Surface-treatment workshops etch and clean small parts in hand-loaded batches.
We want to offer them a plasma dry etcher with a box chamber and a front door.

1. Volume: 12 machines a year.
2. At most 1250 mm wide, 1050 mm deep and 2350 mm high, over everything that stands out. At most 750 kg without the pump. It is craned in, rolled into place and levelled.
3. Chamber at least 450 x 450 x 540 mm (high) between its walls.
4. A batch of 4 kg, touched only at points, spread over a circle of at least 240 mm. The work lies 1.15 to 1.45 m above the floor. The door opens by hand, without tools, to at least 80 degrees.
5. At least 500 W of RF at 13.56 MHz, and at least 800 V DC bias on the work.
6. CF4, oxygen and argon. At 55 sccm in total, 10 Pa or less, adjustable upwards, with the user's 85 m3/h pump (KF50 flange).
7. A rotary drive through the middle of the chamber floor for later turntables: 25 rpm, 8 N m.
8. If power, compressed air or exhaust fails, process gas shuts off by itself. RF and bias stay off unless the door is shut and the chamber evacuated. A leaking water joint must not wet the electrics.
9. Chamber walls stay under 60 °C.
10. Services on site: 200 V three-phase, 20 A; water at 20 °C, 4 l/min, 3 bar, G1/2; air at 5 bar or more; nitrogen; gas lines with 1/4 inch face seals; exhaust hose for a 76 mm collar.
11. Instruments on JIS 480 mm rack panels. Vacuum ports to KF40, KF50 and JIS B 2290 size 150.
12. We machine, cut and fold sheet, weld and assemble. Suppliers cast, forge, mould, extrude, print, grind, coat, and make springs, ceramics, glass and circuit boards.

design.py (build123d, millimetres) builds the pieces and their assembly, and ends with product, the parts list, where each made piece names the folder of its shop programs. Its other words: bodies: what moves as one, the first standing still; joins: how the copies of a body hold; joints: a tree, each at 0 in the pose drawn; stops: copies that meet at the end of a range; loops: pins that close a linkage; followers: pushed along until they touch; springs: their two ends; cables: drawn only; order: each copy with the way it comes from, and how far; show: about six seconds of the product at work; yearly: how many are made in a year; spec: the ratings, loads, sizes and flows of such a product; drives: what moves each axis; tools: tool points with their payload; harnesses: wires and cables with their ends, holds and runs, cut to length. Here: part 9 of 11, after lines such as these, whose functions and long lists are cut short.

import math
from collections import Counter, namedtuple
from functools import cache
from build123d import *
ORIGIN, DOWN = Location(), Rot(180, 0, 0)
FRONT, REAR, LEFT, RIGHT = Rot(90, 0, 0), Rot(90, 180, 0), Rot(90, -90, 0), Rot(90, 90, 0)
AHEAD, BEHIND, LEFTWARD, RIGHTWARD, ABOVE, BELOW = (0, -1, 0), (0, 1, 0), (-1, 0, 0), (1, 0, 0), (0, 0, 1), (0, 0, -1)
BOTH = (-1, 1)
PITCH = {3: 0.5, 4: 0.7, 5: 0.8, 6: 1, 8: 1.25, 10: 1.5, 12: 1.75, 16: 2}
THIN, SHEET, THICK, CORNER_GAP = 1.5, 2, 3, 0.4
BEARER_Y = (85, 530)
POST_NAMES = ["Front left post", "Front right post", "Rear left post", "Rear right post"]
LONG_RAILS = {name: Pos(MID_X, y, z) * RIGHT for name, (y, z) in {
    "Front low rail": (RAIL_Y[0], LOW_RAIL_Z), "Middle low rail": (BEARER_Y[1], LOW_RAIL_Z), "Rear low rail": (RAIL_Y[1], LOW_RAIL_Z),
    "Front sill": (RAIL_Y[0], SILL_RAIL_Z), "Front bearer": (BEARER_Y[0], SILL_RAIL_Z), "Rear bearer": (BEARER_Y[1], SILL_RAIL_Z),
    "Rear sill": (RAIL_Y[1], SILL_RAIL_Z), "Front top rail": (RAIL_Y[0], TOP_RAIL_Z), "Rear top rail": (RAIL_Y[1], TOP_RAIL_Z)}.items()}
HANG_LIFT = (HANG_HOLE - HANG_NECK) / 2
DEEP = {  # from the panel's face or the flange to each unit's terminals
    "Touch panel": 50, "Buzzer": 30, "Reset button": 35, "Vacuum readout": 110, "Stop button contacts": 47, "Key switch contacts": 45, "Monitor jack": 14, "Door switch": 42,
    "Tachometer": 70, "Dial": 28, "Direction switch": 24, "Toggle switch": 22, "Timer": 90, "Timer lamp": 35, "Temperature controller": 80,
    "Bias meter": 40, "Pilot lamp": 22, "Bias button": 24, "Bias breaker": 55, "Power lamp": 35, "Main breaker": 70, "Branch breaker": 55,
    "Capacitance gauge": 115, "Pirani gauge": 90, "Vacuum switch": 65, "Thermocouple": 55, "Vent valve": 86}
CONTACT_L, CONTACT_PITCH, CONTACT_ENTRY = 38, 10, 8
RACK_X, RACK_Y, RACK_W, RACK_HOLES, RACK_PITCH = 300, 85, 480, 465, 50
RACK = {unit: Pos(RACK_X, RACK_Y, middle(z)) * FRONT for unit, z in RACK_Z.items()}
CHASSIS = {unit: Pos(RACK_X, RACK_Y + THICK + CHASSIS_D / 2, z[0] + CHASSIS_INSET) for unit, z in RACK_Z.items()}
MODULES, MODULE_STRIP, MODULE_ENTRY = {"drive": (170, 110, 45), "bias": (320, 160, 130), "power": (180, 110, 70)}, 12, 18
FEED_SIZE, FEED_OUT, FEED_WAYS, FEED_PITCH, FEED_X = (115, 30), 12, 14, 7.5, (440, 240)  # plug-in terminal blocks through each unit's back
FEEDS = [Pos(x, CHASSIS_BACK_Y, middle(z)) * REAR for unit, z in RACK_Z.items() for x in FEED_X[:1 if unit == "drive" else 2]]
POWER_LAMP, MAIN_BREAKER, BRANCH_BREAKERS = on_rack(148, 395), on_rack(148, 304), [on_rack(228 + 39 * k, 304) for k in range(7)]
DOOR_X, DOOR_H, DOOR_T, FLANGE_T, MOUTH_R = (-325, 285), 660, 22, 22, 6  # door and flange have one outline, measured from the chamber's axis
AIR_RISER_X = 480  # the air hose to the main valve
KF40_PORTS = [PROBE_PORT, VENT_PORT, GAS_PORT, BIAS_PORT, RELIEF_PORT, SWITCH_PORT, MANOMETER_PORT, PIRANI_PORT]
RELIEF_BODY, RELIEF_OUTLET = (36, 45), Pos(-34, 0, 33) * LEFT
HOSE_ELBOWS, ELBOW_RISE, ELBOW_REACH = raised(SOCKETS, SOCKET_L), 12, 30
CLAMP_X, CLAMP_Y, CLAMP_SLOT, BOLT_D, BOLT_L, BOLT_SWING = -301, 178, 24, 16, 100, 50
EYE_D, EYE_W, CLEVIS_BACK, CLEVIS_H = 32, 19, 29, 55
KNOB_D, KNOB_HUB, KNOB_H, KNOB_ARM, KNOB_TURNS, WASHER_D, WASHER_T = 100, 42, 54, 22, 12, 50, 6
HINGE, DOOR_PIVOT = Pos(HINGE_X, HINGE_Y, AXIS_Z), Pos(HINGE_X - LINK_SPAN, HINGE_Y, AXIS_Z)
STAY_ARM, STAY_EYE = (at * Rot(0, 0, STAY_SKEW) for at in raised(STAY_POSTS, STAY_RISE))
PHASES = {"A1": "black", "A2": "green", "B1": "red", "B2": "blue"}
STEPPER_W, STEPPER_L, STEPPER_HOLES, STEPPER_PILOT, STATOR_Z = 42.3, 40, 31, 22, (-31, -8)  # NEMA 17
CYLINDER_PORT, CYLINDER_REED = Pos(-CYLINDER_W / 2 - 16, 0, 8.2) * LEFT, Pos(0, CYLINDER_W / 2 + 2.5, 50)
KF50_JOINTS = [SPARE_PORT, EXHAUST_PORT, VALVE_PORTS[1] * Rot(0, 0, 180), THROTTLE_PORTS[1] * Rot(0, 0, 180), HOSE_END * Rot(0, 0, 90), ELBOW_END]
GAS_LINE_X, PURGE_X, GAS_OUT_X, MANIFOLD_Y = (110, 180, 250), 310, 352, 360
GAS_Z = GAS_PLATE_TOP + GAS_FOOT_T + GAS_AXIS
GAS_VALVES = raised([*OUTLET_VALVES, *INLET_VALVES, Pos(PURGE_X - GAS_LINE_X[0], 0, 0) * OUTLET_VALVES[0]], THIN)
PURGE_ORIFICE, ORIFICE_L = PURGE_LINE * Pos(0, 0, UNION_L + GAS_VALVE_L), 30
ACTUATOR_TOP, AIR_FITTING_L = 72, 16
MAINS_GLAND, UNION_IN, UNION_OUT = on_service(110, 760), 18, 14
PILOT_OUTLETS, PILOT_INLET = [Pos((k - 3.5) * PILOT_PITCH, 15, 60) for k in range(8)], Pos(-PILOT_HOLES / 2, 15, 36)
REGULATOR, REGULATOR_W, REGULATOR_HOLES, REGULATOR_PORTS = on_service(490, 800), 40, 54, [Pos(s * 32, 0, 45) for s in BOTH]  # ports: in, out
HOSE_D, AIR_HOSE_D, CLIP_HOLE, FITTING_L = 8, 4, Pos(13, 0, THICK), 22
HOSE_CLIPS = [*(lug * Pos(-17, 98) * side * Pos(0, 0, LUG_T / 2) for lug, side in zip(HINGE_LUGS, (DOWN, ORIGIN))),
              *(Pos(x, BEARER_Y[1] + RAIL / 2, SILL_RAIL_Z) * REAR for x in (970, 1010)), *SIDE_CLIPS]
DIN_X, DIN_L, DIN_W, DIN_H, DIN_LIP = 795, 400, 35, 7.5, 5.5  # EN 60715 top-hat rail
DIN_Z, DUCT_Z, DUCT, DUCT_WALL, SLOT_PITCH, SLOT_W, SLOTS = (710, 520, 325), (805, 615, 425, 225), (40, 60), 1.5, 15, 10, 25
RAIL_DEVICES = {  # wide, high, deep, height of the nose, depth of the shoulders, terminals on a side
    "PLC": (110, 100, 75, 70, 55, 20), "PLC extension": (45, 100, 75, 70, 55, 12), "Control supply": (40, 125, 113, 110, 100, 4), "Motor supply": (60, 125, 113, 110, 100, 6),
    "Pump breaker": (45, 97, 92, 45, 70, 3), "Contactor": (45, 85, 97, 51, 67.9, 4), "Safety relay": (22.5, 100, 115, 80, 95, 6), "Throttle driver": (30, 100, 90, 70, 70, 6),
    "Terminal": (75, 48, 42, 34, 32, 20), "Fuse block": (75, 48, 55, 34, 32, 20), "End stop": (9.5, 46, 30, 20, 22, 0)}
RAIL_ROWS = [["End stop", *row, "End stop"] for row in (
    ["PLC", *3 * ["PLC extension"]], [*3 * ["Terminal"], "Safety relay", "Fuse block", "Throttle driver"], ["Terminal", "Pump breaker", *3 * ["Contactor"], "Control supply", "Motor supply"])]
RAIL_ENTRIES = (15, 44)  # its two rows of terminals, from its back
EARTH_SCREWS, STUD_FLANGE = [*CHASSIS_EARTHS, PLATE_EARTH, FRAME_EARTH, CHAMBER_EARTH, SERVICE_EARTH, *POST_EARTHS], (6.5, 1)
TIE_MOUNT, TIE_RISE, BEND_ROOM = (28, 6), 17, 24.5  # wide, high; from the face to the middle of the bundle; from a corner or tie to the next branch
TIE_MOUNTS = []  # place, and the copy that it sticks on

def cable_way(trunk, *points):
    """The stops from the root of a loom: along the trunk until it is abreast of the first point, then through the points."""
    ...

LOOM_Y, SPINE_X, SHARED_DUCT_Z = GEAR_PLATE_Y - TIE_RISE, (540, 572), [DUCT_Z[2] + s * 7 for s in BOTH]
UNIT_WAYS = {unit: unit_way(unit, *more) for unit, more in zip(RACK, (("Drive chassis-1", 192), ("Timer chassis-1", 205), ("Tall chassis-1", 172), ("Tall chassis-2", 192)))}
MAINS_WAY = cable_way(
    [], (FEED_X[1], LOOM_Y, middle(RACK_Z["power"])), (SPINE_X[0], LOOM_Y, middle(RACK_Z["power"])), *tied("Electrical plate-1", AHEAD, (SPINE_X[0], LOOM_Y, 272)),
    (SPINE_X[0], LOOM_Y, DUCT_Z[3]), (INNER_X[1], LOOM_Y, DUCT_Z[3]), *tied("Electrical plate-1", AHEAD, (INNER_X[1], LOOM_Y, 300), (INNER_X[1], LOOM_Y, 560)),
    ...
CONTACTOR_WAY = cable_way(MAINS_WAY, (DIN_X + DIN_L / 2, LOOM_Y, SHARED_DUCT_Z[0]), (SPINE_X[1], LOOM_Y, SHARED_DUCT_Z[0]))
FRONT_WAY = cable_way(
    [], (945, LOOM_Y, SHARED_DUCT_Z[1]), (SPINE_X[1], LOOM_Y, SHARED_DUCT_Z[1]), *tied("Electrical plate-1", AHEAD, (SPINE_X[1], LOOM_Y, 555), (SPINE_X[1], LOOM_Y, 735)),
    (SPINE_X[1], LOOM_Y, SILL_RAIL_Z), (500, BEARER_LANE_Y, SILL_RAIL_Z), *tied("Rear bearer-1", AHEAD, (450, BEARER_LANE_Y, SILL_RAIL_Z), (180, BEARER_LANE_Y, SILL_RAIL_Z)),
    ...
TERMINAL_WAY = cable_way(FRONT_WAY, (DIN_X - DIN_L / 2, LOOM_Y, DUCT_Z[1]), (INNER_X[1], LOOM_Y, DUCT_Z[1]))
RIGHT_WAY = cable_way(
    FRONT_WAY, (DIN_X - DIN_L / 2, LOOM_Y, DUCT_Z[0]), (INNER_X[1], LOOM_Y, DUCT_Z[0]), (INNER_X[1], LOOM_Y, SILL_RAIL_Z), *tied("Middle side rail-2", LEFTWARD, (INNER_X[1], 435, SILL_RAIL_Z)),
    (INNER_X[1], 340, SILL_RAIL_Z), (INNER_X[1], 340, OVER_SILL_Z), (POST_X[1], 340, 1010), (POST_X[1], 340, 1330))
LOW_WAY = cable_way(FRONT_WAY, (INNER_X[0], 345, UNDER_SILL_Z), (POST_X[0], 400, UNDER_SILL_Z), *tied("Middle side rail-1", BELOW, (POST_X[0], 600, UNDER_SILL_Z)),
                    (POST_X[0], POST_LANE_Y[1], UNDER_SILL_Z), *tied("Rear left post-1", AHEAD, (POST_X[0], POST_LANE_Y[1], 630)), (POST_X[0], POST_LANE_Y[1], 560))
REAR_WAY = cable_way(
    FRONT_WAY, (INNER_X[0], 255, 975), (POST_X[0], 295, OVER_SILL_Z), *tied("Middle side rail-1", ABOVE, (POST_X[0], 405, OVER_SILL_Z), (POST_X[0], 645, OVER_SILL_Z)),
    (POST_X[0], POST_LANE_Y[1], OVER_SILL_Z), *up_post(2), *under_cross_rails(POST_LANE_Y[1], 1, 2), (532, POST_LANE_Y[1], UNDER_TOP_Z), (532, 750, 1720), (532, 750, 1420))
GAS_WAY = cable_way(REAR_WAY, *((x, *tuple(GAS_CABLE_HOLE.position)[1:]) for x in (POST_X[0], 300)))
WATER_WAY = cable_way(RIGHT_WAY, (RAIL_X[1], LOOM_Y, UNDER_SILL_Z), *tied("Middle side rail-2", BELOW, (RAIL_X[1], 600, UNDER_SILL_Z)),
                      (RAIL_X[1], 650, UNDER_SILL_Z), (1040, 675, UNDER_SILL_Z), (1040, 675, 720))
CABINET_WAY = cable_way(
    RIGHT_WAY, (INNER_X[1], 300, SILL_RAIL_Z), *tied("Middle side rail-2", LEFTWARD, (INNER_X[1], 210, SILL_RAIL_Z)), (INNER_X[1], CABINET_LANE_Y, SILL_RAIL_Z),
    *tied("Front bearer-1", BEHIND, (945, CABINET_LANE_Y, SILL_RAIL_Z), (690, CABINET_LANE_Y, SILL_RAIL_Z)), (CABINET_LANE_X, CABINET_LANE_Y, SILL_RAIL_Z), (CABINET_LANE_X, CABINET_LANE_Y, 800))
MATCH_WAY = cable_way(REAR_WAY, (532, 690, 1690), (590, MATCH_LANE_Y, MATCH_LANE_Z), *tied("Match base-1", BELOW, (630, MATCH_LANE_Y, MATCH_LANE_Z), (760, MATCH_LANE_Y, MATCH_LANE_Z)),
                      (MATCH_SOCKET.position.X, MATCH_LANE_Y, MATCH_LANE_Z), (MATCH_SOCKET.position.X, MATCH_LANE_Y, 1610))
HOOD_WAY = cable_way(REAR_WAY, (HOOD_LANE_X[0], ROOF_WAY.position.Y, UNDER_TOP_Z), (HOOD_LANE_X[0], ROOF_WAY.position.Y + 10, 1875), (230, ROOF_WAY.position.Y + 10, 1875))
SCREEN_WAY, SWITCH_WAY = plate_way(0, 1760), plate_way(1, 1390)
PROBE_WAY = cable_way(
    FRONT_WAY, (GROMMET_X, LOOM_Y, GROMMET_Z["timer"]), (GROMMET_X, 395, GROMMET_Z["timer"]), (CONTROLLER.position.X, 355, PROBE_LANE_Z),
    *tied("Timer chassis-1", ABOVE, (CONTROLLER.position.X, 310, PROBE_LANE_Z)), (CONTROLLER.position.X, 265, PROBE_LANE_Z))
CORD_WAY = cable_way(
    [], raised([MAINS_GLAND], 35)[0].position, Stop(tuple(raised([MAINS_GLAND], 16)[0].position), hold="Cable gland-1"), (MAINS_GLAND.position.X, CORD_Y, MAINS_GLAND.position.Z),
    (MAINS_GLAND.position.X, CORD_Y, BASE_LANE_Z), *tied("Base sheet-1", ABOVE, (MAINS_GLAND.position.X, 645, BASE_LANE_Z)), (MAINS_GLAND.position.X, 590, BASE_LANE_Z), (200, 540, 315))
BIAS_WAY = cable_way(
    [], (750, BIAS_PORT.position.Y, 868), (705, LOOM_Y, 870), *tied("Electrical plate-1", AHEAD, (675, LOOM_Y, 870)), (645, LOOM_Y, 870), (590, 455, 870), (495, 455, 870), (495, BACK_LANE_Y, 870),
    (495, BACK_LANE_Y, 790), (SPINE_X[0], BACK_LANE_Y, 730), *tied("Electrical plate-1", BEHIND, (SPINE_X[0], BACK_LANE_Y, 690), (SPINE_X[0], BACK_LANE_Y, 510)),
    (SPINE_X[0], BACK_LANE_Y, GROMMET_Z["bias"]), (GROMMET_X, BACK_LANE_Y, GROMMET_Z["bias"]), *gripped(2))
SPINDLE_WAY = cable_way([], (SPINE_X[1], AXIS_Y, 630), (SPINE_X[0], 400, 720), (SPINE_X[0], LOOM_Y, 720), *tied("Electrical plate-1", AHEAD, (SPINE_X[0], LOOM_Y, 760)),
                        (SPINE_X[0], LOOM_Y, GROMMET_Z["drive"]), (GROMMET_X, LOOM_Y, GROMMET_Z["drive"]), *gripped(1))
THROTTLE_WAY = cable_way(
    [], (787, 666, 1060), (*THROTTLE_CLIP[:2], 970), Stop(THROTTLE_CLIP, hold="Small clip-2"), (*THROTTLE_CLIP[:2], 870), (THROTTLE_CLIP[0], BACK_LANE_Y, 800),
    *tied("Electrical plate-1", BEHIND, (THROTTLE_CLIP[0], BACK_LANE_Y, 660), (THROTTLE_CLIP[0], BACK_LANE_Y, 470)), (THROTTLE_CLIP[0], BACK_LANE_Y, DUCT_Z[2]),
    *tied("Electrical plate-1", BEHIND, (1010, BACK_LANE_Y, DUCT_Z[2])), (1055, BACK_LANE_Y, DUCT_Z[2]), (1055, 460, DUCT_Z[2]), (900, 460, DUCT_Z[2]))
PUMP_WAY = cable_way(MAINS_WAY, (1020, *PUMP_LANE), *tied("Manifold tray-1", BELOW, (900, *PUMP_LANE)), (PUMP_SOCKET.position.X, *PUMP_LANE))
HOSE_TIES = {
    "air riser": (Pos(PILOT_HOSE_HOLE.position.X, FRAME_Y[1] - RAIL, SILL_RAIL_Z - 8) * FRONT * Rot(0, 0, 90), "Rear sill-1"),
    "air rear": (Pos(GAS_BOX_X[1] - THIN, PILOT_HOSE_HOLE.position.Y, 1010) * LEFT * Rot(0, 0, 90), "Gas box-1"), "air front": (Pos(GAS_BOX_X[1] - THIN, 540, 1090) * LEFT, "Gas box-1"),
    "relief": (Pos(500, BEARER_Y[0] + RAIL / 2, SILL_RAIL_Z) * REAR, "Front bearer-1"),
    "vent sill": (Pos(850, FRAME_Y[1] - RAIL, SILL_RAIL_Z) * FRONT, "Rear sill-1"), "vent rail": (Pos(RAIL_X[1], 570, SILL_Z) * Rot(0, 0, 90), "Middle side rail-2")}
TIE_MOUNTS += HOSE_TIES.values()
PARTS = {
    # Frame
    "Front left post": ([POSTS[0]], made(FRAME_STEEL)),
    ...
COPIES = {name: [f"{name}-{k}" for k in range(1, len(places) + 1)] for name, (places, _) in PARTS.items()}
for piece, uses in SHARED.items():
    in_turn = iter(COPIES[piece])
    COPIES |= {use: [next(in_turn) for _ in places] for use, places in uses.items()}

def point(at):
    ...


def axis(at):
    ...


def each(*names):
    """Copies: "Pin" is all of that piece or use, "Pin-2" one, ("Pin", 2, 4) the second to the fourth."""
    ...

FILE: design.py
def joined(how, names, *others):
    """Each copy to the one other, or to the others in turn."""
    names, others = each(names), each(*others)
    return [[name, others[k * len(others) // len(names)], how] for k, name in enumerate(names)]


def put(way, travel, *names):
    return [{"put": each(*names), "from": way, "travel": travel}]


def led(path, *names):
    return [{"put": each(*names), "path": path}]


def place_of(copy):
    piece, _, k = copy.rpartition("-")
    return PARTS[piece][0][int(k) - 1]


def fit(travel, *names):
    """Each copy comes in down its own z axis."""
    ways = {}
    for name in each(*names):
        ways.setdefault(tuple(axis(place_of(name))), []).append(name)
    return [{"put": found, "from": way, "travel": travel} for way, found in ways.items()]


def clips(*names):
    return fit(20, *names) + fit(20, *(COPIES["Clip screw"][each("Hose clip", "Small clip").index(name)] for name in each(*names)))


def mounts_of(*hosts):
    return [f"Tie mount-{k}" for k, (_, host) in enumerate(TIE_MOUNTS, 1) if host in each(*hosts)]


def mounts_on(*hosts):
    return fit(10, *mounts_of(*hosts))


def group(name, first, *steps):
    return [{"group": name, "steps": [{"put": each(first)}, *sum(steps, [])]}]


def kf_joint(size, k, name, travel=30, part_way=(), jaw_way=()):
    """Ring and part come along the port's axis and the clamp's jaws from both sides, each after its way in."""
    at = (KF40_PORTS if size == 40 else KF50_JOINTS)[k - 1]
    along, across = [[travel * v for v in axis(at)], *part_way], [[(150 if jaw_way else 50) * v for v in axis(at * FRONT)], *jaw_way]
    return (led(along, f"KF{size} ring-{k}", f"KF{size} seal-{k}") + led(along, name) + put(axis(at * REAR), 50, f"KF{size} clamp jaw-{2 * k - 1}")
            + led(across, f"KF{size} clamp jaw-{2 * k}") + put(axis(at * REAR), 40, f"KF{size} clamp bolt-{k}") + led(across, f"KF{size} clamp nut-{k}"))


def kf40_units(under_floor):
    return sum((kf_joint(40, k, unit, 70) for k, (unit, wall) in enumerate(zip(KF40_UNITS, KF40_WALLS), 1) if (wall == "Chamber floor") == under_floor), [])


RAIL_ROW = sum(RAIL_ROWS, [])
KF40_WALLS = ["Right wall", "Right wall", "Rear wall", "Chamber floor", "Chamber floor", "Chamber roof", "Chamber roof", "Rear wall"]
KF40_UNITS = ["Thermocouple", "Vent valve", "Gas feedthrough", "Bias feedthrough", "Relief valve", "Vacuum switch", "Capacitance gauge", "Pirani gauge"]
KF50_PAIRS = [("KF50 stub-1", "KF50 blank"), ("KF50 stub-2", "KF50 stub-3"), ("KF50 stub-4", "KF50 stub-5"), ("KF50 stub-6", "Pump hose"), ("Pump hose", "Pump elbow"), ("Pump elbow", "KF50 stub-7")]

# Outside the vacuum, the set screws, the stay's posts and the screws of motors, cylinder and fans go in with threadlocker
JOINS = sum([
    # Frame and panels: MIG; bosses, hood back, jack plate and hinge flags: resistance welds; earth studs: capacitor discharge
    *(joined("weld", rail, post) for rail in ("Front low rail", "Front sill", "Front top rail") for post in POST_NAMES[:2]),
    *(joined("weld", rail, post) for rail in ("Rear low rail", "Rear sill", "Rear top rail") for post in POST_NAMES[2:]),
    *(joined("weld", rail, *posts) for rail in ("Low side rail", "Middle side rail", "Top side rail") for posts in (POST_NAMES[:2], POST_NAMES[2:])),
    joined("weld", "Low side rail", "Middle low rail"), joined("weld", "Middle side rail", "Front bearer"), joined("weld", "Middle side rail", "Rear bearer"),
    joined("weld", "Cross rail", "Front top rail"), joined("weld", "Cross rail", "Rear top rail"), joined("weld", "Port bracket", "Rear sill"),
    joined("weld", "Centre post", "Front low rail"), joined("weld", "Centre post", "Front sill"), joined("weld", "Rack rail", "Front left post", "Centre post"),
    joined("weld", "Mullion", "Front sill"), joined("weld", "Mullion", "Front top rail"), joined("weld", "Bearer sleeve", "Front bearer", "Rear bearer"),
    joined("weld", "Lifting boss", "Top side rail"), joined("weld", "Foot plate", *POST_NAMES), joined("weld", "Foot plate", "Front low rail", "Rear low rail"),
    joined("weld", "Panel boss", "Side panel"), joined("weld", "Hood front", "Hood"), joined("weld", "Hood back", "Roof sheet"), joined("weld", "Jack plate", "Lower fascia"),
    joined("weld", "Side pin", "Side panel"), joined("weld", "Cover pin", "Upper rear cover", "Lower rear cover"), joined("weld", "Door boss", "Right cabinet door"),
    joined("weld", "Rack runner", "Rack rail"), joined("weld", "Exhaust collar", "Service panel"), joined("weld", "Manifold tray", "Service panel"),
    *(joined("weld", f"{which} border", f"{which} fascia") for which in ("Upper", "Lower", "Main")),
    *(joined("weld", f"{hand} hinge flag", f"{hand} cabinet door") for hand in ("Left", "Right")), joined("weld", "Earth stud", "Left cabinet door", "Right cabinet door"),
    joined("weld", "Drive chassis", "Drive panel"), joined("weld", "Timer chassis", "Timer panel"), joined("weld", "Tall chassis", "Bias panel", "Power panel"),
    joined("press", ("Clinch nut", 1, 6), "Upper fascia"), joined("press", ("Clinch nut", 7, 14), "Lower fascia"), joined("press", ("Clinch nut", 15, 16), "Hood back"),
    joined("press", ("Clinch nut", 17, 18), "Gas box"), joined("press", ("Clinch nut", 19, 20), "Drive chassis"),
    # Panel units and rail devices
    joined("snap", "Flush pull", "Left cabinet door", "Right cabinet door"), joined("snap", "Cover pull", "Upper rear cover", "Lower rear cover"),
    joined("glue", "Leak switch", "Drip tray", "Manifold tray"), joined("snap", "Feed plug", "Feed block"),
    *(joined("snap", unit, holder) for holder, units in {
        "Screen plate": ("Touch panel", "Reset button"), "Switch plate": ("Vacuum readout",), "Drive panel": ("Tachometer", "Direction switch"),
        "Timer panel": ("Timer", "Timer lamp", "Temperature controller"), "Bias panel": ("Bias meter",),
        "Power panel": ("Power lamp",), "Service panel": ("Pump socket",), "Wiring duct": ("Duct lid",),
        "Drive chassis": ("Feed block-1",), "Timer chassis": (("Feed block", 2, 3),), "Tall chassis": (("Feed block", 4, 7),)}.items() for unit in units),
    joined("glue", "Touch screen", "Touch panel"), joined("glue", "Meter dial", "Bias meter"), joined("glue", "Controller display", "Temperature controller"),
    joined("linked", "Spare key", "Key ring"),
    joined("clamp", "End stop", "DIN rail"), joined("snap", "Key switch contacts", "Key switch barrel"), joined("glue", "Tie mount", *(host for _, host in TIE_MOUNTS)),
    # Chamber, door, valves and gas parts: TIG, from the vacuum side where the torch reaches
    *(joined("weld", wall, other) for wall in ("Left wall", "Right wall", "Rear wall", "Chamber flange") for other in ("Chamber floor", "Chamber roof")),
    *(joined("weld", wall, other) for wall in ("Left wall", "Right wall") for other in ("Rear wall", "Chamber flange")),
    joined("weld", "Chamber foot", "Chamber floor"), joined("weld", "Lifting pad", "Chamber roof"), joined("weld", "Hinge pad", "Right wall"), joined("weld", "Earth boss", "Right wall"),
    *(joined("weld", f"{hand} cooling pipe", other) for hand in ("Left", "Right") for other in (f"{hand} wall", "Rear wall", "Roof cooling pipe")),
    joined("weld", "Roof cooling pipe", "Chamber roof"), joined("weld", "Pipe socket", "Left cooling pipe", "Right cooling pipe"),
    joined("weld", "Port ring", "Door", "Chamber floor", "Rear wall"),
    joined("weld", "KF40 stub", *KF40_WALLS), joined("weld", "KF50 stub", "Right wall", "Exhaust cover", "Valve body", "Valve body", "Throttle body", "Throttle body", "Pump port", "Pump port"),
    joined("braze", "Water jacket", "Door"),  # on all its lands, which tie it against the water's pressure
    joined("weld", "Water socket", "Water jacket"), joined("weld", "Hinge block", "Door"), joined("weld", "Hinge lug", "Hinge bracket"),
    joined("weld", "Stay guide", "Stay arm"), joined("weld", "Stay rod", "Stay eye"), joined("weld", "Spindle housing", "Floor cover"),
    joined("weld", "Plenum lid", "Showerhead"), joined("weld", "Shower tube", "Plenum lid"), joined("weld", "Electrode strap", "Electrode"),
    joined("weld", "Valve bellows", "Bonnet"), joined("weld", "Gas nipple", "Gas manifold"), joined("weld", "Gas gland", "Gas line"),
    joined("weld", "Bore plug", "Gas manifold", "Water manifold"),
    joined("press", "Hinge bush", "Hinge link"), joined("press", "Stay bush", "Stay guide"),
    joined("press", "Clevis pin", "Clevis"), joined("glue", "Knob washer", "Cross knob"), joined("glue", "Stay buffer", "Stay washer"),
    joined("stake", "Tray pin", "Tray"),
    [["Tray-1", rest, "rests"] for rest in each("Tray rest")],
    joined("press", "Vane bush", "Throttle body"), joined("press", "Gland bush", "Throttle body"), joined("press", "Vane pin", "Vane shaft"), joined("press", "Stop pin", "Throttle mount"),
    joined("press", "Tube guide", "Gas feedthrough"), joined("press", "Lip seal", "Spindle housing"), joined("press", "Bearing inner ring", "Spindle"), joined("snap", "Spindle circlip", "Spindle"),
    # KF clamps and couplings
    joined("clamp", "KF40 clamp jaw", "KF40 stub"), joined("clamp", "KF40 clamp jaw", *KF40_UNITS), *(joined("clamp", "KF50 clamp jaw", *flanges) for flanges in zip(*KF50_PAIRS)),
    joined("clamp", "Spindle coupling", "Spindle"), joined("clamp", "Spindle coupling", "Gear motor shaft"),
    joined("clamp", "Throttle coupling", "Vane shaft"), joined("clamp", "Throttle coupling", "Stepper shaft-1"),
    joined("clamp", "Insulating coupling", "Capacitor shaft"), joined("clamp", "Insulating coupling", "Match shaft"),
    # RF conductors: the coil is silver-brazed by torch to its straps; only the cool input strap is soft-soldered
    joined("solder", "Match coil", "Tune strap"), joined("solder", "Match coil", "Output strap"), joined("solder", "Input strap", "RF jack"),
], [])

ORDER = sum([
    # Frame, from left to right
    [{"put": each("Front left post")}], put(BEHIND, 60, "Low side rail-1", "Middle side rail-1", "Top side rail-1"), put(BEHIND, 60, "Rear left post"),
    put(RIGHTWARD, 60, *LONG_RAILS), put(RIGHTWARD, 60, "Low side rail-2", "Middle side rail-2", "Top side rail-2"), put(RIGHTWARD, 60, "Front right post", "Rear right post"),
    put(AHEAD, 60, "Centre post", "Mullion"), put(BEHIND, 60, "Port bracket"),
    put(ABOVE, 80, "Cross rail", "Lifting boss", "Bearer sleeve"), put(AHEAD, 100, "Rack rail"), put(BEHIND, 20, "Rack runner"), put(BELOW, 20, "Foot plate"),
    put(BELOW, 20, "Castor fork", "Castor wheel"), fit(20, "Castor bolt"), put(BELOW, 20, "Foot nut"), put(BELOW, 60, "Levelling foot"),
    put(RIGHTWARD, 1100, "Base sheet"), fit(20, "Base screw"), put(RIGHTWARD, 30, "Cover switch", "Cover plunger"), fit(40, "Cover switch screw"),
    clips(("Hose clip", 3, 4), ("Small clip", 1, 2)), fit(15, "Earth screw-4"),
    group("electrics", "Electrical plate", fit(20, "DIN rail", "Wiring duct", "Drip tray"), fit(20, "Leak switch-1"), fit(70, "Rail screw", "Earth screw-3"), fit(15, "Earth nut-3"),
          *(put(RIGHTWARD, DIN_L, f"{name}-{RAIL_ROW[:k].count(name)}") for k, name in enumerate(RAIL_ROW, 1)), mounts_on("Electrical plate")),
    led([[0, -70, 0], [0, 0, 800], [0, -600, 0]], "@electrics"), fit(20, "Electrical plate screw"),
    mounts_on(*POST_NAMES[:2], "Middle side rail", "Cross rail", "Base sheet"), *(led([[0, -20, 0], [100 * s, 0, 0]], *mounts_of(post)) for s, post in zip(BOTH, POST_NAMES[2:])),
    led([[0, -20, 0], [0, 0, 100], [0, 400, 0]], *mounts_of("Rear bearer", "Rear sill")), led([[0, 20, 0], [0, 0, 100], [0, -300, 0]], *mounts_of("Front bearer")),
    # Chamber
    group("chamber", "Chamber floor", put(ABOVE, 30, "Left wall", "Right wall"), put(BEHIND, 30, "Rear wall"), put(ABOVE, 30, "Chamber roof"), put(AHEAD, 30, "Chamber flange"),
          fit(30, "KF40 stub", "KF50 stub-1", ("Port ring", 2, 3), "Hinge pad", "Lifting pad", "Earth boss"), put(BELOW, 30, "Chamber foot"),
          led([[-30, 30, 0], [0, 500, 0]], "Left cooling pipe"), put(RIGHTWARD, 80, "Right cooling pipe"), put(ABOVE, 100, "Roof cooling pipe"), fit(20, "Pipe socket"),
          fit(15, "Earth screw-5"), clips(("Hose clip", 5, len(HOSE_CLIPS)), ("Small clip", 3, 4)), kf40_units(under_floor=True)),
    led([[0, 0, 80], [0, -700, 0]], "@chamber"),
    led([[0, 0, -80], [0, -560, 0]], "Chamber bolt-1", "Chamber bolt-2"), led([[0, 0, -80], [0, 300, 0]], "Chamber bolt-3", "Chamber bolt-4"),
    # Gauges and feedthroughs
    kf40_units(under_floor=False), put(AHEAD, 70, "Tube seal"), put(AHEAD, 70, "Tube guide"), kf_joint(50, 1, "KF50 blank"), fit(15, ("Water fitting", 5, 6)),
    led([[0, 0, -9], [0, -40, 0], [0, 0, 9], [-80, 0, 0], [0, -500, 0]], "Bias filter"),
    # Spindle
    group("spindle motor", "Drive plate", put(BELOW, 50, "Gear motor", "Gear motor shaft"), fit(25, "Gear motor screw"), fit(30, "Spindle coupling")),
    group("spindle", "Floor cover", put(BELOW, 40, "Spindle housing"), put(BELOW, 80, "Lip seal-1"), put(BELOW, 80, "Lip seal-2"),
          put(BELOW, 60, "Bearing outer ring-1", "Bearing inner ring-1"), put(BELOW, 50, "Bearing spacer"), put(BELOW, 30, "Bearing outer ring-2", "Bearing inner ring-2"),
          put(ABOVE, 150, "Spindle"), put(BELOW, 50, "Spindle circlip"), put(ABOVE, 70, "Drive collar"), fit(15, "Collar screw"),
          put(BELOW, 50, "Lantern"), put(BELOW, 80, "@spindle motor"), fit(100, "Lantern screw")),
    fit(20, "Port seal-2"), led([[0, 0, -70], [0, -22, 0], [0, 0, -190], [170, 0, 0], [0, -430, 0]], "@spindle"),
    led([[0, 0, -70], [0, -22, 0], [0, 0, -230], [0, 22, 0], [170, 0, 0], [0, -450, 0]], ("Port bolt", 9, 16)),
    # RF feed, showerhead, electrode and stand
    group("RF feed", "RF bush", fit(30, "RF bush seal", "RF rod seal"), put(BELOW, 60, "RF stud"), fit(30, "RF rod washer"), fit(30, "RF spring washer"),
          fit(30, "RF rod nut-1"), fit(30, "RF rod nut-2"), fit(20, "RF riser")),
    put(ABOVE, 400, "@RF feed"), fit(260, "RF shield"), fit(20, "RF shield bolt", "Match pillar", "Hanger", "RF rod"),
    group("electrode", "Electrode", fit(10, "Electrode strap")),
    group("showerhead", "Showerhead", fit(10, "Plenum lid"), fit(10, "Shower tube"), put(BELOW, 10, "Electrode spacer"), put(BELOW, 10, "@electrode"), fit(45, "Spacer screw"),
          fit(15, "Spacer cap"), fit(15, "Spacer washer"), fit(15, "Spacer nut")),
    led([[0, -70, 0], [0, 0, -80], [0, -550, 0]], "@showerhead"), led([[0, 0, -60], [0, -450, 0]], "Hanger screw", "Electrode screw"),
    led([[0, 0, 15], [0, -60, 0], [50, 0, 0], [0, -420, 0]], "Stand post"), led([[0, 0, 20], [0, -450, 0]], "Shield disc"),
    fit(20, "Stand insulator"), group("left rest", "Tray rest-2", fit(25, "Tray sensor")), put(ABOVE, 20, "@left rest"), fit(10, "Tray rest-1", "Tray rest-3"), fit(25, "Rest screw", "Bias screw"),
    # Main valve, throttle and pump line
    group("exhaust cover", "Exhaust cover", fit(20, "KF50 stub-2")), fit(20, "Port seal-3"), put(BEHIND, 300, "@exhaust cover"), fit(30, ("Port bolt", 17, 24)),
    group("valve insert", "Bonnet", put(BELOW, 20, "Valve bellows"), put(BELOW, 100, "Poppet"), put(BELOW, 100, "Seat seal", "Bonnet seal"), fit(10, "Seat washer"),
          fit(10, "Seat lock washer"), fit(15, "Seat screw"), fit(100, "Valve spring"), fit(50, "Valve cylinder", "Valve piston"), fit(90, "Cylinder screw")),
    group("main valve", "Valve body", fit(20, ("KF50 stub", 3, 4)), put(ABOVE, 100, "@valve insert"), fit(30, "Bonnet screw")),
    group("throttle motor", "Throttle plate", put(RIGHTWARD, 40, "Stepper-1", "Stepper stator-1", "Stepper shaft-1"), fit(15, "Throttle motor screw"), fit(20, "Throttle coupling")),
    group("throttle", "Throttle body", fit(20, ("KF50 stub", 5, 6)), led([[30, 0, 0], [0, 0, 80]], "Vane bush"), fit(20, "Gland bush"),
          put(RIGHTWARD, 90, "Vane shaft"), fit(70, "Vane"), fit(70, "Vane lock washer"), fit(70, "Vane screw"), fit(30, "Vane shaft seal"),
          fit(30, "Throttle mount"), fit(50, "Stop pin"), led([[0, 9, 0], [50, 0, 0]], "Vane pin"), put(RIGHTWARD, 60, "@throttle motor"), fit(60, "Mount screw")),
    kf_joint(50, 2, "@main valve"), kf_joint(50, 3, "@throttle"), kf_joint(50, 4, "Pump hose", 220, [[-120, 0, 0], [0, 220, 0]]), kf_joint(50, 5, "Pump elbow"),
    # Gas panel and service panel
    group("gas panel", "Gas manifold", fit(10, "Gas nipple", "Bore plug-1"), fit(20, ("Gas union", 1, 3), "Gas union-13"),
          put(BEHIND, 20, ("Gas valve", 1, 3), ("Gas actuator", 1, 3), "Gas valve-7", "Gas actuator-7"), fit(20, "Purge orifice"),
          fit(20, ("Gas union", 4, 6)), put(BEHIND, 20, "Flow controller", "Flow controller case"), fit(20, ("Gas union", 7, 9)),
          put(BEHIND, 20, ("Gas valve", 4, 6), ("Gas actuator", 4, 6)), fit(20, ("Gas union", 10, 12)), fit(20, "Gas inlet"),
          put(BELOW, 10, "Valve spacer"), put(BELOW, 10, "Valve foot", "Controller foot"), fit(15, ("Gas screw", 1, 6), "Gas valve screw", "Air fitting"),
          put(BELOW, 20, "Gas plate"), fit(15, "Gas foot washer"), fit(15, ("Gas screw", 7, 8), "Gas foot screw")),
    group("gas box", "Gas box", fit(20, ("Clinch nut", 17, 18), ("Grommet", 2, 3), "Relief union"), fit(25, "Relief union nut"), mounts_on("Gas box")),
    led([[0, 0, 5], [0, 520, 0]], "@gas box"), fit(90, "Exhaust switch"), led([[25, 0, 0], [0, 350, 0]], "Tube union nut-4"),
    led([[0, 0, 5], [0, 520, 0]], "@gas panel"), fit(20, ("Gas plate screw", 1, 4)), fit(20, "Gas gasket"), fit(280, "Gas bracket"), fit(20, "Gas bracket screw"),
    group("gas line", "Gas line", put(AHEAD, 20, "Gas gland", "Gas nut")), put(BEHIND, 450, "@gas line"), fit(20, "Tube saddle"), fit(20, "Saddle screw"),
    group("water supply", "Water manifold-1", fit(15, "Bore plug-2"), fit(15, ("Water fitting", 1, 2))),
    group("water return", "Water manifold-2", fit(15, "Bore plug-3"), fit(15, "Flow switch"), fit(15, ("Water fitting", 3, 4))),
    group("services", "Service panel", fit(20, "Exhaust collar"), put(AHEAD, 20, "Manifold tray"), fit(20, "Leak switch-2"), mounts_on("Manifold tray"),
          put(AHEAD, 20, "@water supply"), put(AHEAD, 20, "@water return"), fit(20, "Pilot valves", "Air regulator"),
          fit(40, "Service screw", "Tube union", "Cable gland", "Pump socket", "Earth screw-6", "Panel grommet", "Water valve", "Check valve"),
          fit(25, ("Tube union nut", 1, 3), "Gland nut", "Earth nut-4")),
    put(BEHIND, 220, "@services"), fit(40, "Service panel screw", "Gas inlet nut"),
    group("pump port", "Pump port", fit(20, ("KF50 stub", 7, 8))), kf_joint(50, 6, "@pump port", 80, jaw_way=[[0, 200, 0]]), fit(20, "Pump port screw"),
    # Matching box, roof and generator
    group("coil", "Match coil", put(AHEAD, 20, "Tune strap", "Output strap")),
    group("match motors", "Motor wall", put(RIGHTWARD, 40, "Match motor", "Match stator", "Match shaft"),
          fit(20, "Match motor screw"), fit(20, "Insulating coupling")),
    put(ABOVE, 150, "Match base"), fit(20, "Pillar screw", "RF return screw", "Match socket", "RF sensor"), fit(35, "RF sensor screw", "RF jack"), put(ABOVE, 100, "Input strap"),
    led([[-10, 0, 0], [0, 0, 150]], "Capacitor wall"), fit(35, ("Wall screw", 1, 2)), led([[10, 0, 0], [0, 0, 150]], "Capacitor", "Capacitor shaft"), fit(25, "Capacitor screw"),
    led([[30, 0, 0], [0, 0, 150]], "Earth strap"), led([[30, 0, 0], [0, 0, 150]], "@coil"), fit(25, "Capacitor nut"), fit(10, "Strap screw"),
    led([[25, 0, 0], [0, 0, 150]], "@match motors"), put(AHEAD, 80, "Coil comb"), fit(20, ("Wall screw", 3, 6)),
    fit(20, ("Board standoff", 5, 8)), fit(20, "Standoff screw"), fit(20, "Match board"), fit(15, ("Board screw", 5, 8)), mounts_on("Match base"),
    group("roof", "Roof sheet", put(ABOVE, 20, "Hood back"), fit(10, ("Clinch nut", 15, 16)), mounts_on("Roof sheet")), put(ABOVE, 70, "@roof"),
    fit(20, "RF generator", "Edge trim"), fit(35, "Roof screw", "Eye bolt", "N plug-2"), led([[0, 10, 0], [600, 0, 0]], "N plug-1"),
    led([[0, -5, 0], [-350, 0, 0]], "Fan-1"), put(AHEAD, 20, "Fan-2"), fit(15, "Fan screw"),
    group("match cover", "Match cover", put(AHEAD, 20, "Coil fan"), fit(15, "Coil fan screw")), put(ABOVE, 400, "@match cover"), fit(12, "Match cover screw"),
    # Seal, clamps, hinge bracket and door switch
    fit(20, "Door seal"), fit(20, "Seal keeper"), fit(15, "Keeper screw"),
    *(group(f"clamp {k}", f"Clevis-{k}", put(LEFTWARD, 50, f"Swing bolt-{k}"), fit(60, f"Clevis pin-{k}"))
      + led([[-20, 0, 0], [0, 115, 0], [-400, 0, 0]], f"@clamp {k}") for k in (1, 2)),
    fit(55, "Clevis screw"), group("hinge bracket", "Hinge bracket", put(RIGHTWARD, 20, "Hinge lug")), put(AHEAD, 120, "@hinge bracket"), fit(40, "Bracket bolt"),
    put(LEFTWARD, 20, "Switch bracket"), fit(12, ("Angle screw", 1, 2)), put(BEHIND, 20, "Door switch", "Door plunger"), fit(15, "Door switch nut"),
    fit(8, "Stay foot-1"), fit(12, ("Stay foot screw", 1, 2)), fit(15, "Stay post-1"),
    clips(("Hose clip", 1, 2)),
    # Fascias and control plates
    led([[0, 100, 0], [-400, 0, 0]], "Filler panel"), fit(15, "Filler screw"),
    group("upper fascia", "Upper fascia", fit(10, "Upper border"), fit(10, ("Clinch nut", 1, 6))),
    group("lower fascia", "Lower fascia", fit(10, "Lower border"), put(BEHIND, 10, "Jack plate"), fit(10, ("Clinch nut", 7, 14)), fit(20, "Monitor jack"), fit(20, "Jack nut")),
    group("main fascia", "Main fascia", fit(10, "Main border")),
    put(AHEAD, 90, "@upper fascia"), put(AHEAD, 90, "@lower fascia"), put(AHEAD, 90, "@main fascia"), fit(20, "Fascia screw"),
    group("screen plate", "Screen plate", fit(60, "Touch panel", "Touch screen", "Buzzer", "Reset button"), fit(35, "Buzzer nut"), put(BEHIND, 10, "Tie bar-1"), fit(12, ("Tie bar screw", 1, 2))),
    group("switch plate", "Switch plate", fit(120, "Vacuum readout", "Readout display", "Stop button barrel", "Stop button head", "Key switch barrel", "Key"),
          put(BEHIND, 20, "Stop button nut", "Key switch nut"), put(BEHIND, 20, "Stop button contacts", "Key switch contacts"),
          put(BEHIND, 10, "Tie bar-2"), fit(12, ("Tie bar screw", 3, 4))),
    put(AHEAD, 140, "@screen plate"), put(AHEAD, 140, "@switch plate"), fit(15, "Plate screw"),
    [{"put": each("Key ring"), "in_place": "opened"}, {"put": each("Spare key"), "along": "Key ring-1"}],
    # Tray, chamber door and stay
    group("tray", "Tray", fit(10, "Tray pin")), led([[0, 0, 20], [0, -480, 0]], "@tray"),
    group("link", "Hinge link", fit(30, "Hinge bush")),
    group("door", "Door", fit(30, "Water jacket"), fit(20, "Port ring-1"), put(AHEAD, 20, "Water socket", "Hinge block"), fit(20, ("Hose elbow", 1, 2), "Door handle", "Port seal-1"),
          fit(35, "Handle screw"), fit(20, "Viewport cover"), fit(30, ("Port bolt", 1, 8), "Window seal"), fit(20, "Window"), fit(20, "Window screen"), fit(20, "UV shield"),
          fit(20, "Window retainer"), fit(20, "Retainer screw"), put(AHEAD, 40, "@link"), fit(120, "Door pin"), fit(35, "Block set screw", "Tilt screw"),
          put(LEFTWARD, 20, "Striker"), fit(8, "Stay foot-2"), fit(15, ("Angle screw", 3, 4), ("Stay foot screw", 3, 4), "Stay post-2")),
    put(AHEAD, 100, "@door"), fit(50, "Hinge pin"), fit(25, "Lug set screw"),
    group("stay rod", "Stay eye", put(ABOVE, 10, "Stay rod")), group("stay", "Stay arm", put(AHEAD, 10, "Stay guide"), fit(20, "Stay bush"), put(axis(STAY_ARM * RIGHT), 320, "@stay rod"),
          fit(40, "Stay buffer"), fit(25, "Stay washer"), fit(25, "Stay nut")),
    led([[0, 0, 10], [0, -80, 0]], "@stay"), put(LEFTWARD, 15, "Stay clip"),
    *(group(f"knob {k}", f"Cross knob-{k}", put(BEHIND, 10, f"Knob washer-{k}")) + put(AHEAD, 50, f"@knob {k}") for k in (1, 2)),
    # Rack units
    group("drive unit", "Drive panel", put(BEHIND, 10, "Drive chassis"), fit(80, "Short grip", "Tachometer", "Tachometer display", "Dial-1", "Direction switch", "Toggle switch"),
          fit(30, ("Grip screw", 1, 4), ("Panel nut", 1, 2)), fit(100, "Speed controller"), fit(12, ("Module screw", 1, 4)),
          fit(20, "Feed block-1", "Grip grommet-1", ("Clinch nut", 19, 20)), fit(20, "Feed plug-1"), mounts_on("Drive chassis"), put(ABOVE, 30, "Rack lid"), fit(15, "Rack lid screw")),
    group("timer unit", "Timer panel", put(BEHIND, 10, "Timer chassis"), fit(100, "Middle grip", "Timer", "Timer display", "Timer lamp", "Temperature controller", "Controller display"),
          fit(30, ("Grip screw", 5, 8), ("Board standoff", 1, 4)), fit(12, ("Module screw", 5, 8)), fit(150, "Interlock board"), fit(12, ("Board screw", 1, 4)),
          fit(20, ("Feed block", 2, 3)), fit(20, ("Feed plug", 2, 3), "Grommet-1"), mounts_on("Timer chassis")),

    group("bias unit", "Bias panel", put(BEHIND, 10, "Tall chassis-1"), led([[0, 25, 0], [0, 0, 200]], "Bias breaker"), fit(12, ("Breaker screw", 1, 4)),
          fit(70, ("Long grip", 1, 2), "Bias meter", "Meter dial", ("Dial", 2, 3), "Pilot lamp", "Bias button", "Bias earth screw"),
          led([[0, 100, 0], [0, 0, 200]], ("Grip screw", 9, 12), ("Panel nut", 3, 9)), fit(200, "Bias supply"), fit(12, ("Module screw", 9, 12)),
          fit(20, ("Feed block", 4, 5)), fit(20, ("Feed plug", 4, 5), "Grip grommet-2", "Earth screw-1"), fit(15, "Earth nut-1"), mounts_on("Tall chassis-1")),
    group("power unit", "Power panel", put(BEHIND, 10, "Tall chassis-2"), led([[0, 25, 0], [0, 0, 200]], "Main breaker", "Branch breaker"),
          fit(12, "Main breaker screw", ("Breaker screw", 5, 32)), fit(20, "Busbar"), led([[0, 30, 0], [0, 0, 200]], "Busbar screw"), fit(80, ("Long grip", 3, 4), "Power lamp"),
          fit(30, ("Grip screw", 13, 16)), fit(200, "Mains filter"), fit(12, ("Module screw", 13, 16)),
          fit(20, ("Feed block", 6, 7)), fit(20, ("Feed plug", 6, 7), "Earth screw-2"), fit(15, "Earth nut-2"), mounts_on("Tall chassis-2")),
    *(put(AHEAD, 460, f"@{unit} unit") for unit in reversed(RACK)), fit(15, "Rack screw"),
    # Lids, hood, covers and cabinet doors
    fit(20, "Duct lid"), led([[0, -120, 0], [-420, 0, 0]], "Gas box lid"), fit(20, ("Gas plate screw", 5, 6)),
    group("hood", "Hood", fit(20, "Hood front")), put(ABOVE, 260, "@hood"), fit(20, "Hood screw"),
    *(group(name, f"{name.capitalize()}-1", fit(20, ("Cover pin", k, k + 1), ("Cover pull", k, k + 1))) + led([[0, 0, HANG_LIFT], [0, 30, 0]], f"@{name}")
      for name, k in (("upper rear cover", 1), ("lower rear cover", 3))), fit(20, "Rear cover screw"),
    group("left side", "Side panel-1", fit(20, ("Panel boss", 1, 6), ("Side pin", 1, 2))), led([[0, 0, HANG_LIFT], [-30, 0, 0]], "@left side"),
    group("right side", "Side panel-2", fit(20, ("Panel boss", 7, 12), ("Side pin", 3, 4))), led([[0, 0, HANG_LIFT], [30, 0, 0]], "@right side"), fit(30, "Side panel screw"),
    put(AHEAD, 20, "Left hinge foot", "Right hinge foot"), fit(15, "Leaf screw", "Door magnet", ("Earth screw", 7, 8)),
    group("left door", "Left cabinet door", put(LEFTWARD, 10, "Left hinge flag"), fit(20, "Earth stud-1", "Flush pull-1"), fit(15, "Earth nut-5")), led([[0, 0, 22], [0, -60, 0]], "@left door"),
    group("right door", "Right cabinet door", put(RIGHTWARD, 10, "Right hinge flag"), fit(20, "Door boss", "Earth stud-2", "Flush pull-2"), fit(15, "Earth nut-6")), led([[0, 0, 22], [0, -60, 0]], "@right door"),
], [])


def joint(name, kind, at, way, span=None, on="frame", **words):
    return {"name": name, "type": kind, "on": on, "moves": name, "at": point(at), "axis": way, **({"range": span} if span else {}), **words}


KNOBS_SLACK = {"lower knob": 360 * KNOB_TURNS, "upper knob": 360 * KNOB_TURNS}
KNOB_OFF = 360 * (BOLT_L - EYE_D / 2 - FLANGE_T - DOOR_T - WASHER_T + 1) / PITCH[BOLT_D]
BOLTS_ASIDE = {"lower bolt": BOLT_SWING, "upper bolt": BOLT_SWING}


# ======== Wiring and hoses ========
def end(copy, by, at, **words):
    """A harness leaves the copy along the place's z axis."""
    return {"on": copy, "by": by, "at": point(at), "out": axis(at), **words}


def clipped(name, k, d):
    at = PARTS[name][0][k - 1] * Pos(0, 0, d / 2 + THIN) * REAR
    return {"by": f"{name}-{k}", "at": point(at), "along": axis(at)}


def on_tie(name, d):
    at = HOSE_TIES[name][0] * Pos(0, 0, TIE_MOUNT[1] + d / 2 + 0.5) * RIGHT
    return {"tie": f"Tie mount-{list(HOSE_TIES).index(name) + len(TIE_MOUNTS) - len(HOSE_TIES) + 1}", "at": point(at), "along": axis(at)}


def in_fitting(copy, mouth):
    return end(copy, "fitting", place_of(copy) * mouth)


def in_elbow(k):
    return in_fitting(f"Hose elbow-{k}", Pos(ELBOW_REACH, 0, ELBOW_RISE) * RIGHT)


def in_water_fitting(k):
    return in_fitting(f"Water fitting-{k}", Pos(0, 0, FITTING_L))


def in_union(k):
    return in_fitting(f"Tube union-{k}", Pos(0, 0, -UNION_IN) * DOWN)


def hose(name, after, kind, inlet, outlet, *way):
    """way: free lengths, points and holds, from the inlet on."""
    holds, via = {}, []
    for mark in way:
        if isinstance(mark, dict):
            holds[f"h{len(holds) + 1}"] = mark
        via.append(f"h{len(holds)}" if isinstance(mark, dict) else mark)
    return {"name": name, "after": after, "ends": {"inlet": inlet, "outlet": outlet}, "holds": holds, "runs": [["inlet", *via, "outlet"]],
            "cables": [{**kind, "from": "inlet", "to": "outlet"}]}


WATER_HOSE, PILOT_HOSE = {"kind": "PU hose 8x6 black", "d": HOSE_D}, {"kind": "PU hose 4x2.5 blue", "d": AIR_HOSE_D}
AIR_HOSE, NITROGEN_HOSE = {"kind": "PU hose 6x4 blue", "d": 6}, {"kind": "PFA hose 6x4 white", "d": 6}
RELIEF_HOSE = {"kind": "PFA hose 8x6 white", "d": HOSE_D}


def water_hoses(after=COPIES["Pump port screw"][0]):
    """Two loops between the manifolds: the door's jacket, and the chamber's welded pipe."""
    clip = {k: clipped("Hose clip", k, HOSE_D) for k in range(1, len(HOSE_CLIPS) + 1)}
    lower, upper = (point(HINGE * Pos(-40, -12, s * 232)) for s in BOTH)
    return [
        hose("Door water in", COPIES["Lug set screw"][1], WATER_HOSE, in_water_fitting(1), in_elbow(1), 245, clip[3], 172, clip[6], 151, clip[5], 262, clip[1], 245, lower),
        hose("Door water out", COPIES["Lug set screw"][1], WATER_HOSE, in_elbow(2), in_water_fitting(3), 245, upper, clip[2], 202, clip[7], 178, clip[8], 121, clip[9], 365, [990, 450, 1015], clip[4], 180),
        hose("Wall water in", after, WATER_HOSE, in_water_fitting(2), in_water_fitting(5), 170),
        hose("Wall water out", after, WATER_HOSE, in_water_fitting(6), in_water_fitting(4), 150)]


def pilot_hoses(after):
    """One from the valve island to each gas valve; those to the front row go on along the box's wall."""
    numbers = range(1, len(GAS_VALVES) + 1)
    pilots = {f"pilot{k}": in_fitting("Pilot valves-1", PILOT_OUTLETS[k]) | {"after": after} for k in numbers}
    valves = {f"valve{k}": in_fitting(f"Air fitting-{k}", Pos(0, 0, AIR_FITTING_L)) for k in numbers}
    runs = [[key, free, [words["at"][0] + 15, 700, 815], "riser"] for (key, words), free in zip(pilots.items(), (185, 185, 185, 190, 198, 208, 212))]
    runs += [["riser", 100, "rear"], {"via": ["rear", 255, [378, 680, 1088], "front"], "cover": "ties"}]
    for (key, words), free in zip(valves.items(), (405, 330, 260, 375, 305, 245, 205)):
        x, y, z = words["at"]
        runs.append(["front", free, [365, y + 30, z + 50], [x + 35, y, z + 50], key] if y < BEARER_Y[1] else ["rear", free, [350, 730, z + 30], [x + 40, y + 25, z + 50], key])
    return {"name": "Gas valve air", "after": "@gas panel", "ends": pilots | valves, "runs": runs,
            "holds": {"riser": on_tie("air riser", 13), "rear": on_tie("air rear", 13), "front": on_tie("air front", 10)},
            "cables": [{**PILOT_HOSE, "from": f"pilot{k}", "to": f"valve{k}"} for k in numbers]}


def gas_hoses(after=COPIES["Pump port screw"][0]):
    cylinder = in_fitting("Valve cylinder-1", CYLINDER_PORT)
    unfiltered, regulated = (in_fitting("Air regulator-1", mouth) for mouth in REGULATOR_PORTS)
    bearer, lower, upper = (clipped("Small clip", k, AIR_HOSE_D) for k in (1, 3, 4))
    return [
        hose("Air supply", after, AIR_HOSE, in_union(1), unfiltered, 125),
        hose("Regulated air", after, AIR_HOSE, regulated, in_fitting("Pilot valves-1", PILOT_INLET), 120),
        hose("Main valve air", after, PILOT_HOSE, in_fitting("Pilot valves-1", PILOT_OUTLETS[0]), cylinder, 285, bearer, 238, [AIR_RISER_X, 548, 1090], lower, 111, upper, 240),
        pilot_hoses(after),
        hose("Vent nitrogen", after, NITROGEN_HOSE, in_union(2), in_fitting("Vent valve-1", Pos(0, 0, DEEP["Vent valve"])),
             205, [780, 725, 860], on_tie("vent sill", 6), 315, [1000, 680, 960], on_tie("vent rail", 6), 220, [1075, 460, 1060]),
        hose("Purge nitrogen", after, NITROGEN_HOSE, in_union(3), in_fitting("Purge orifice-1", Pos(0, 0, ORIFICE_L)), 325, [PURGE_X, 630, GAS_Z + 20]),
        hose("Relief line", after, RELIEF_HOSE, in_fitting("Relief valve-1", RELIEF_OUTLET), in_fitting("Relief union-1", Pos(0, 0, UNION_OUT)),
             360, [680, 160, 900], on_tie("relief", HOSE_D), 315, [385, 145, 945], [340, 220, 1000])]


End = namedtuple("End", "words nets amps stops")
CORE_COLOURS, CORD_COLOURS = ("white", "brown", "green", "yellow", "grey", "pink"), ("brown", "black", "grey", "green-yellow")  # DIN 47100, HD 308
WIRE_D = {"AWG22": 1.6, "0.5 mm2": 1.7, "1.5 mm2": 3, "4 mm2": 4.2, "6 mm2": 4.8}
BRAID_T, BRAID_MIN = 0.5, 40


def drop(trunk, copy, by, at, nets, *points, amps=0.3, reach=20, **words):
    """Leaves the trunk and comes down the place's z axis to a row of terminals along its x axis; nets: from pin 1 on."""
    return End(end(copy, by, at, **{"row": axis(at * RIGHT), **words}), nets.split(), amps, cable_way(trunk, *points, (at * Pos(0, 0, reach)).position))


def to_unit(trunk, copy, by, nets, x=0, y=0, pitch=5, **words):
    """To the back of a panel unit."""
    return drop(trunk, copy, by, place_of(copy) * Pos(x, y, -DEEP[copy.rpartition("-")[0]]) * DOWN, nets, pitch=pitch, **words)


def to_gauge(trunk, name, by, nets, *points, **words):
    return drop(trunk, f"{name}-1", by, place_of(f"{name}-1") * Pos(0, 0, DEEP[name]), nets, *points, **words)


def to_contacts(name, side, nets):
    at = place_of(f"{name}-1") * Pos(0, side * CONTACT_L / 2, CONTACT_ENTRY - DEEP[name]) * Rot(-90 * side, 0, 0)
    return drop(SWITCH_WAY, f"{name}-1", "ferrule", at, nets, pitch=CONTACT_PITCH)


def to_device(trunk, copy, side, nets, x=0, row=0, **words):
    """Through the nearest slot of the duct above (1) or below (-1) a rail device."""
    wide, high, *_, terminals = RAIL_DEVICES[copy.rpartition("-")[0]]
    at = place_of(copy) * Pos(x, side * high / 2, RAIL_ENTRIES[row]) * Rot(-90 * side, 0, 0)
    slot = (SLOT_PITCH * round(at.position.X / SLOT_PITCH), at.position.Y, min(DUCT_Z, key=lambda duct: abs(duct - at.position.Z)) - side * (DUCT[0] / 2 + 3))
    return drop(trunk, copy, "ferrule", at, nets, slot, **{"pitch": wide / terminals, "reach": 9, **words})


def to_block(trunk, k, side, nets, *points, ways=0, reach=12, **words):
    """To the plug outside (1) or the inside (-1) of a rack unit's terminal block, so many ways off its middle."""
    copy, face = (f"Feed plug-{k}", ORIGIN) if side > 0 else (f"Feed block-{k}", DOWN)
    return drop(trunk, copy, "ferrule", FEEDS[k - 1] * face * Pos(ways * FEED_PITCH, 0, FEED_OUT), nets, *points, pitch=FEED_PITCH, reach=reach, **words)


def to_module(trunk, name, unit, x, nets, by="ferrule", **words):
    return drop(trunk, f"{name}-1", by, CHASSIS[unit] * Pos(x - RACK_X, MODULES[unit][1] / 2 + MODULE_STRIP, THIN + MODULE_ENTRY) * REAR, nets, **words)


def to_board(trunk, name, plugs, ref, *points, amps=0.3, rise=38, **words):
    (x, y), nets = plugs[ref]
    return End({"board": f"{name}-1", "ref": ref, "keyed": "label", **words}, list(nets), amps, cable_way(trunk, *points, (place_of(f"{name}-1") * Pos(x, y, rise)).position))


def ring_lug(copy, at, way):
    return {"on": copy, "by": "ring M5", "at": point(at), "out": way, "row": axis(at)}


def to_earth(trunk, k, way, *points):
    at = EARTH_SCREWS[k - 1]
    lead = at.position + Vector(way) * 28 + Plane(at).z_dir * 4
    return End(ring_lug(f"Earth screw-{k}", at, way), ["PE"], MAINS_AMPS, cable_way(trunk, *points, lead))


def stepper_leads(copy, nets):
    return drop([], copy, "lead", place_of(copy) * Pos(0, -STEPPER_W / 2, 5.4 - STEPPER_L) * FRONT, nets, amps=1.7, pitch=2)


def wire(net, amps, mains, stepper):
    """Size, colour and current: black for mains, blue for 24 V, white for 0 V; a stepper has its own leads."""
    if stepper:
        return ("AWG22", PHASES[net[-2:]], amps) if net[-2:] in PHASES else ("AWG22", {"0V": "white", "+5V": "orange"}.get(net, "yellow"), 0.001)
    size = ("4 mm2" if net == "PE" else "6 mm2") if amps > 8 else "1.5 mm2" if mains or amps > 2.5 else "0.5 mm2"
    return (size, "green-yellow", 0) if net == "PE" else (size, "black" if mains else "white" if net == "0V" else "blue", amps)


def duct_at(at):
    return next((f"Wiring duct-{k}" for k, z in enumerate(DUCT_Z, 1) if abs(at[0] - DIN_X) < DIN_L / 2 and math.dist(at[1:], (LOOM_Y, z)) < DUCT[0] / 2), None)


def wires_of(ends, mains):
    """A net goes from its rail terminals or fuse block to each end that has it, or else from one to the next."""
    nets = dict.fromkeys(net for e in ends.values() for net in e.nets)
    stepper = any(net[-2:] in PHASES for net in nets)
    for net in nets:
        keys = [key for key, e in ends.items() if net in e.nets]
        hubs = [key for key in keys if ends[key].words.get("on", "").startswith(("Terminal", "Fuse block"))]
        ways = [(hub, k) for hub in hubs for k in range(1 + (hub != hubs[0]), RAIL_DEVICES["Terminal"][-1] + 1)] or [(key, ends[key].nets.index(net) + 1) for key in keys]
        for (a, pin), b in zip(ways, [key for key in keys if key != ways[0][0]]):
            if "on" in ends[a].words or "on" in ends[b].words:
                yield net, a, pin, b, ends[b].nets.index(net) + 1, *wire(net, min(ends[a].amps, ends[b].amps), mains, stepper)


def runs_of(ends):
    """From the first end to all others, parted at each tie and wherever the ways part: (end or stop, corners, end or stop)."""
    (root, *others), passing, runs = ends, Counter(stop for e in ends.values() for stop in e.stops), {}
    for key in others:
        stops, start, corners = ends[key].stops, root, [stop.at for stop in reversed(ends[root].stops)]
        for k, stop in enumerate(stops):
            if not stop.along:
                corners.append(stop.at)
            elif stop.hold or passing[stop] > next((passing[later] for later in stops[k + 1:] if later.along), 1):
                runs[stop], start, corners = (start, corners, stop), stop, []
        runs[key] = start, corners, key
    return runs.values()


def loom(name, after, ends, cables=(), mains=False, lengths=None, braided=False):
    """cables: kind, diameter, from, to. The runs are bent by hand along their ways, unless their free lengths are given. braided: its trunks, outside the ducts."""
    wires = list(wires_of({key: e for key, e in ends.items() if all(key != cable[3] for cable in cables)}, mains))
    laid = [(d, set(ends[a].stops) ^ set(ends[b].stops)) for d, a, b in [(WIRE_D[w[5]], w[1], w[3]) for w in wires] + [cable[1:] for cable in cables]]
    labels, holds, runs = {key: key for key in ends}, {}, []
    for k, (a, corners, b) in enumerate(runs_of(ends)):
        strands = [d for d, stops in laid if b in stops]
        if b not in ends:
            labels[b] = f"h{len(holds) + 1}"
            holds[labels[b]] = hold = {"at": b.at, "along": b.along, **({"tie" if b.hold.startswith("Tie") else "by": b.hold} if b.hold else {})}
            if hold.get("tie", "").startswith("Tie mount"):
                bundle = 1.2 * math.hypot(*strands) + 2 * BRAID_T
                hold["at"] = point(place_of(b.hold) * Pos(0, 0, TIE_MOUNT[1] + bundle / 2))
        line = [ends[a].words.get("at") if a in ends else a.at, *corners, ends[b].words.get("at") if b in ends else b.at]
        corners = [q for p, q, r in zip(line, corners, line[2:]) if not r or math.dist(p, q) + math.dist(q, r) > math.dist(p, r) + 0.01]
        duct = not corners and duct_at(line[0]) == duct_at(line[-1]) and duct_at(line[0])
        runs.append({"via": [labels[a], lengths[k] if lengths else 0, *corners, labels[b]], **({} if lengths else {"in": duct} if duct else {"dressed": True})})
        if braided and len(strands) > 1 and a not in ends and not (duct_at(a.at) and duct_at(b.at)) and math.dist(a.at, b.at) > BRAID_MIN:
            runs[-1]["cover"] = "braid"
    return {
        "name": name, "after": after, "ends": {key: e.words for key, e in ends.items()}, "holds": holds, "runs": runs,
        "wires": [[net, f"{a}.{i}", f"{b}.{j}", f"{size} {colour}", amps] for net, a, i, b, j, size, colour, amps in wires],
        "cables": [{"kind": kind, "d": d, "from": a, "to": b, **({} if "coax" in kind else {"cores": [
            [net, str(k), str(k), colour, ends[b].amps * (net != "PE")] for k, (net, colour) in enumerate(zip(ends[b].nets, CORD_COLOURS if mains else CORE_COLOURS), 1)]})} for kind, d, a, b in cables],
    }


MAINS_AMPS, BRANCH_AMPS, MOTOR_AMPS, CONTROL_AMPS = 17, 6, 7, 4
BRANCHES = [f"U{k} V{k}" for k in range(1, len(BRANCH_BREAKERS) + 1)]
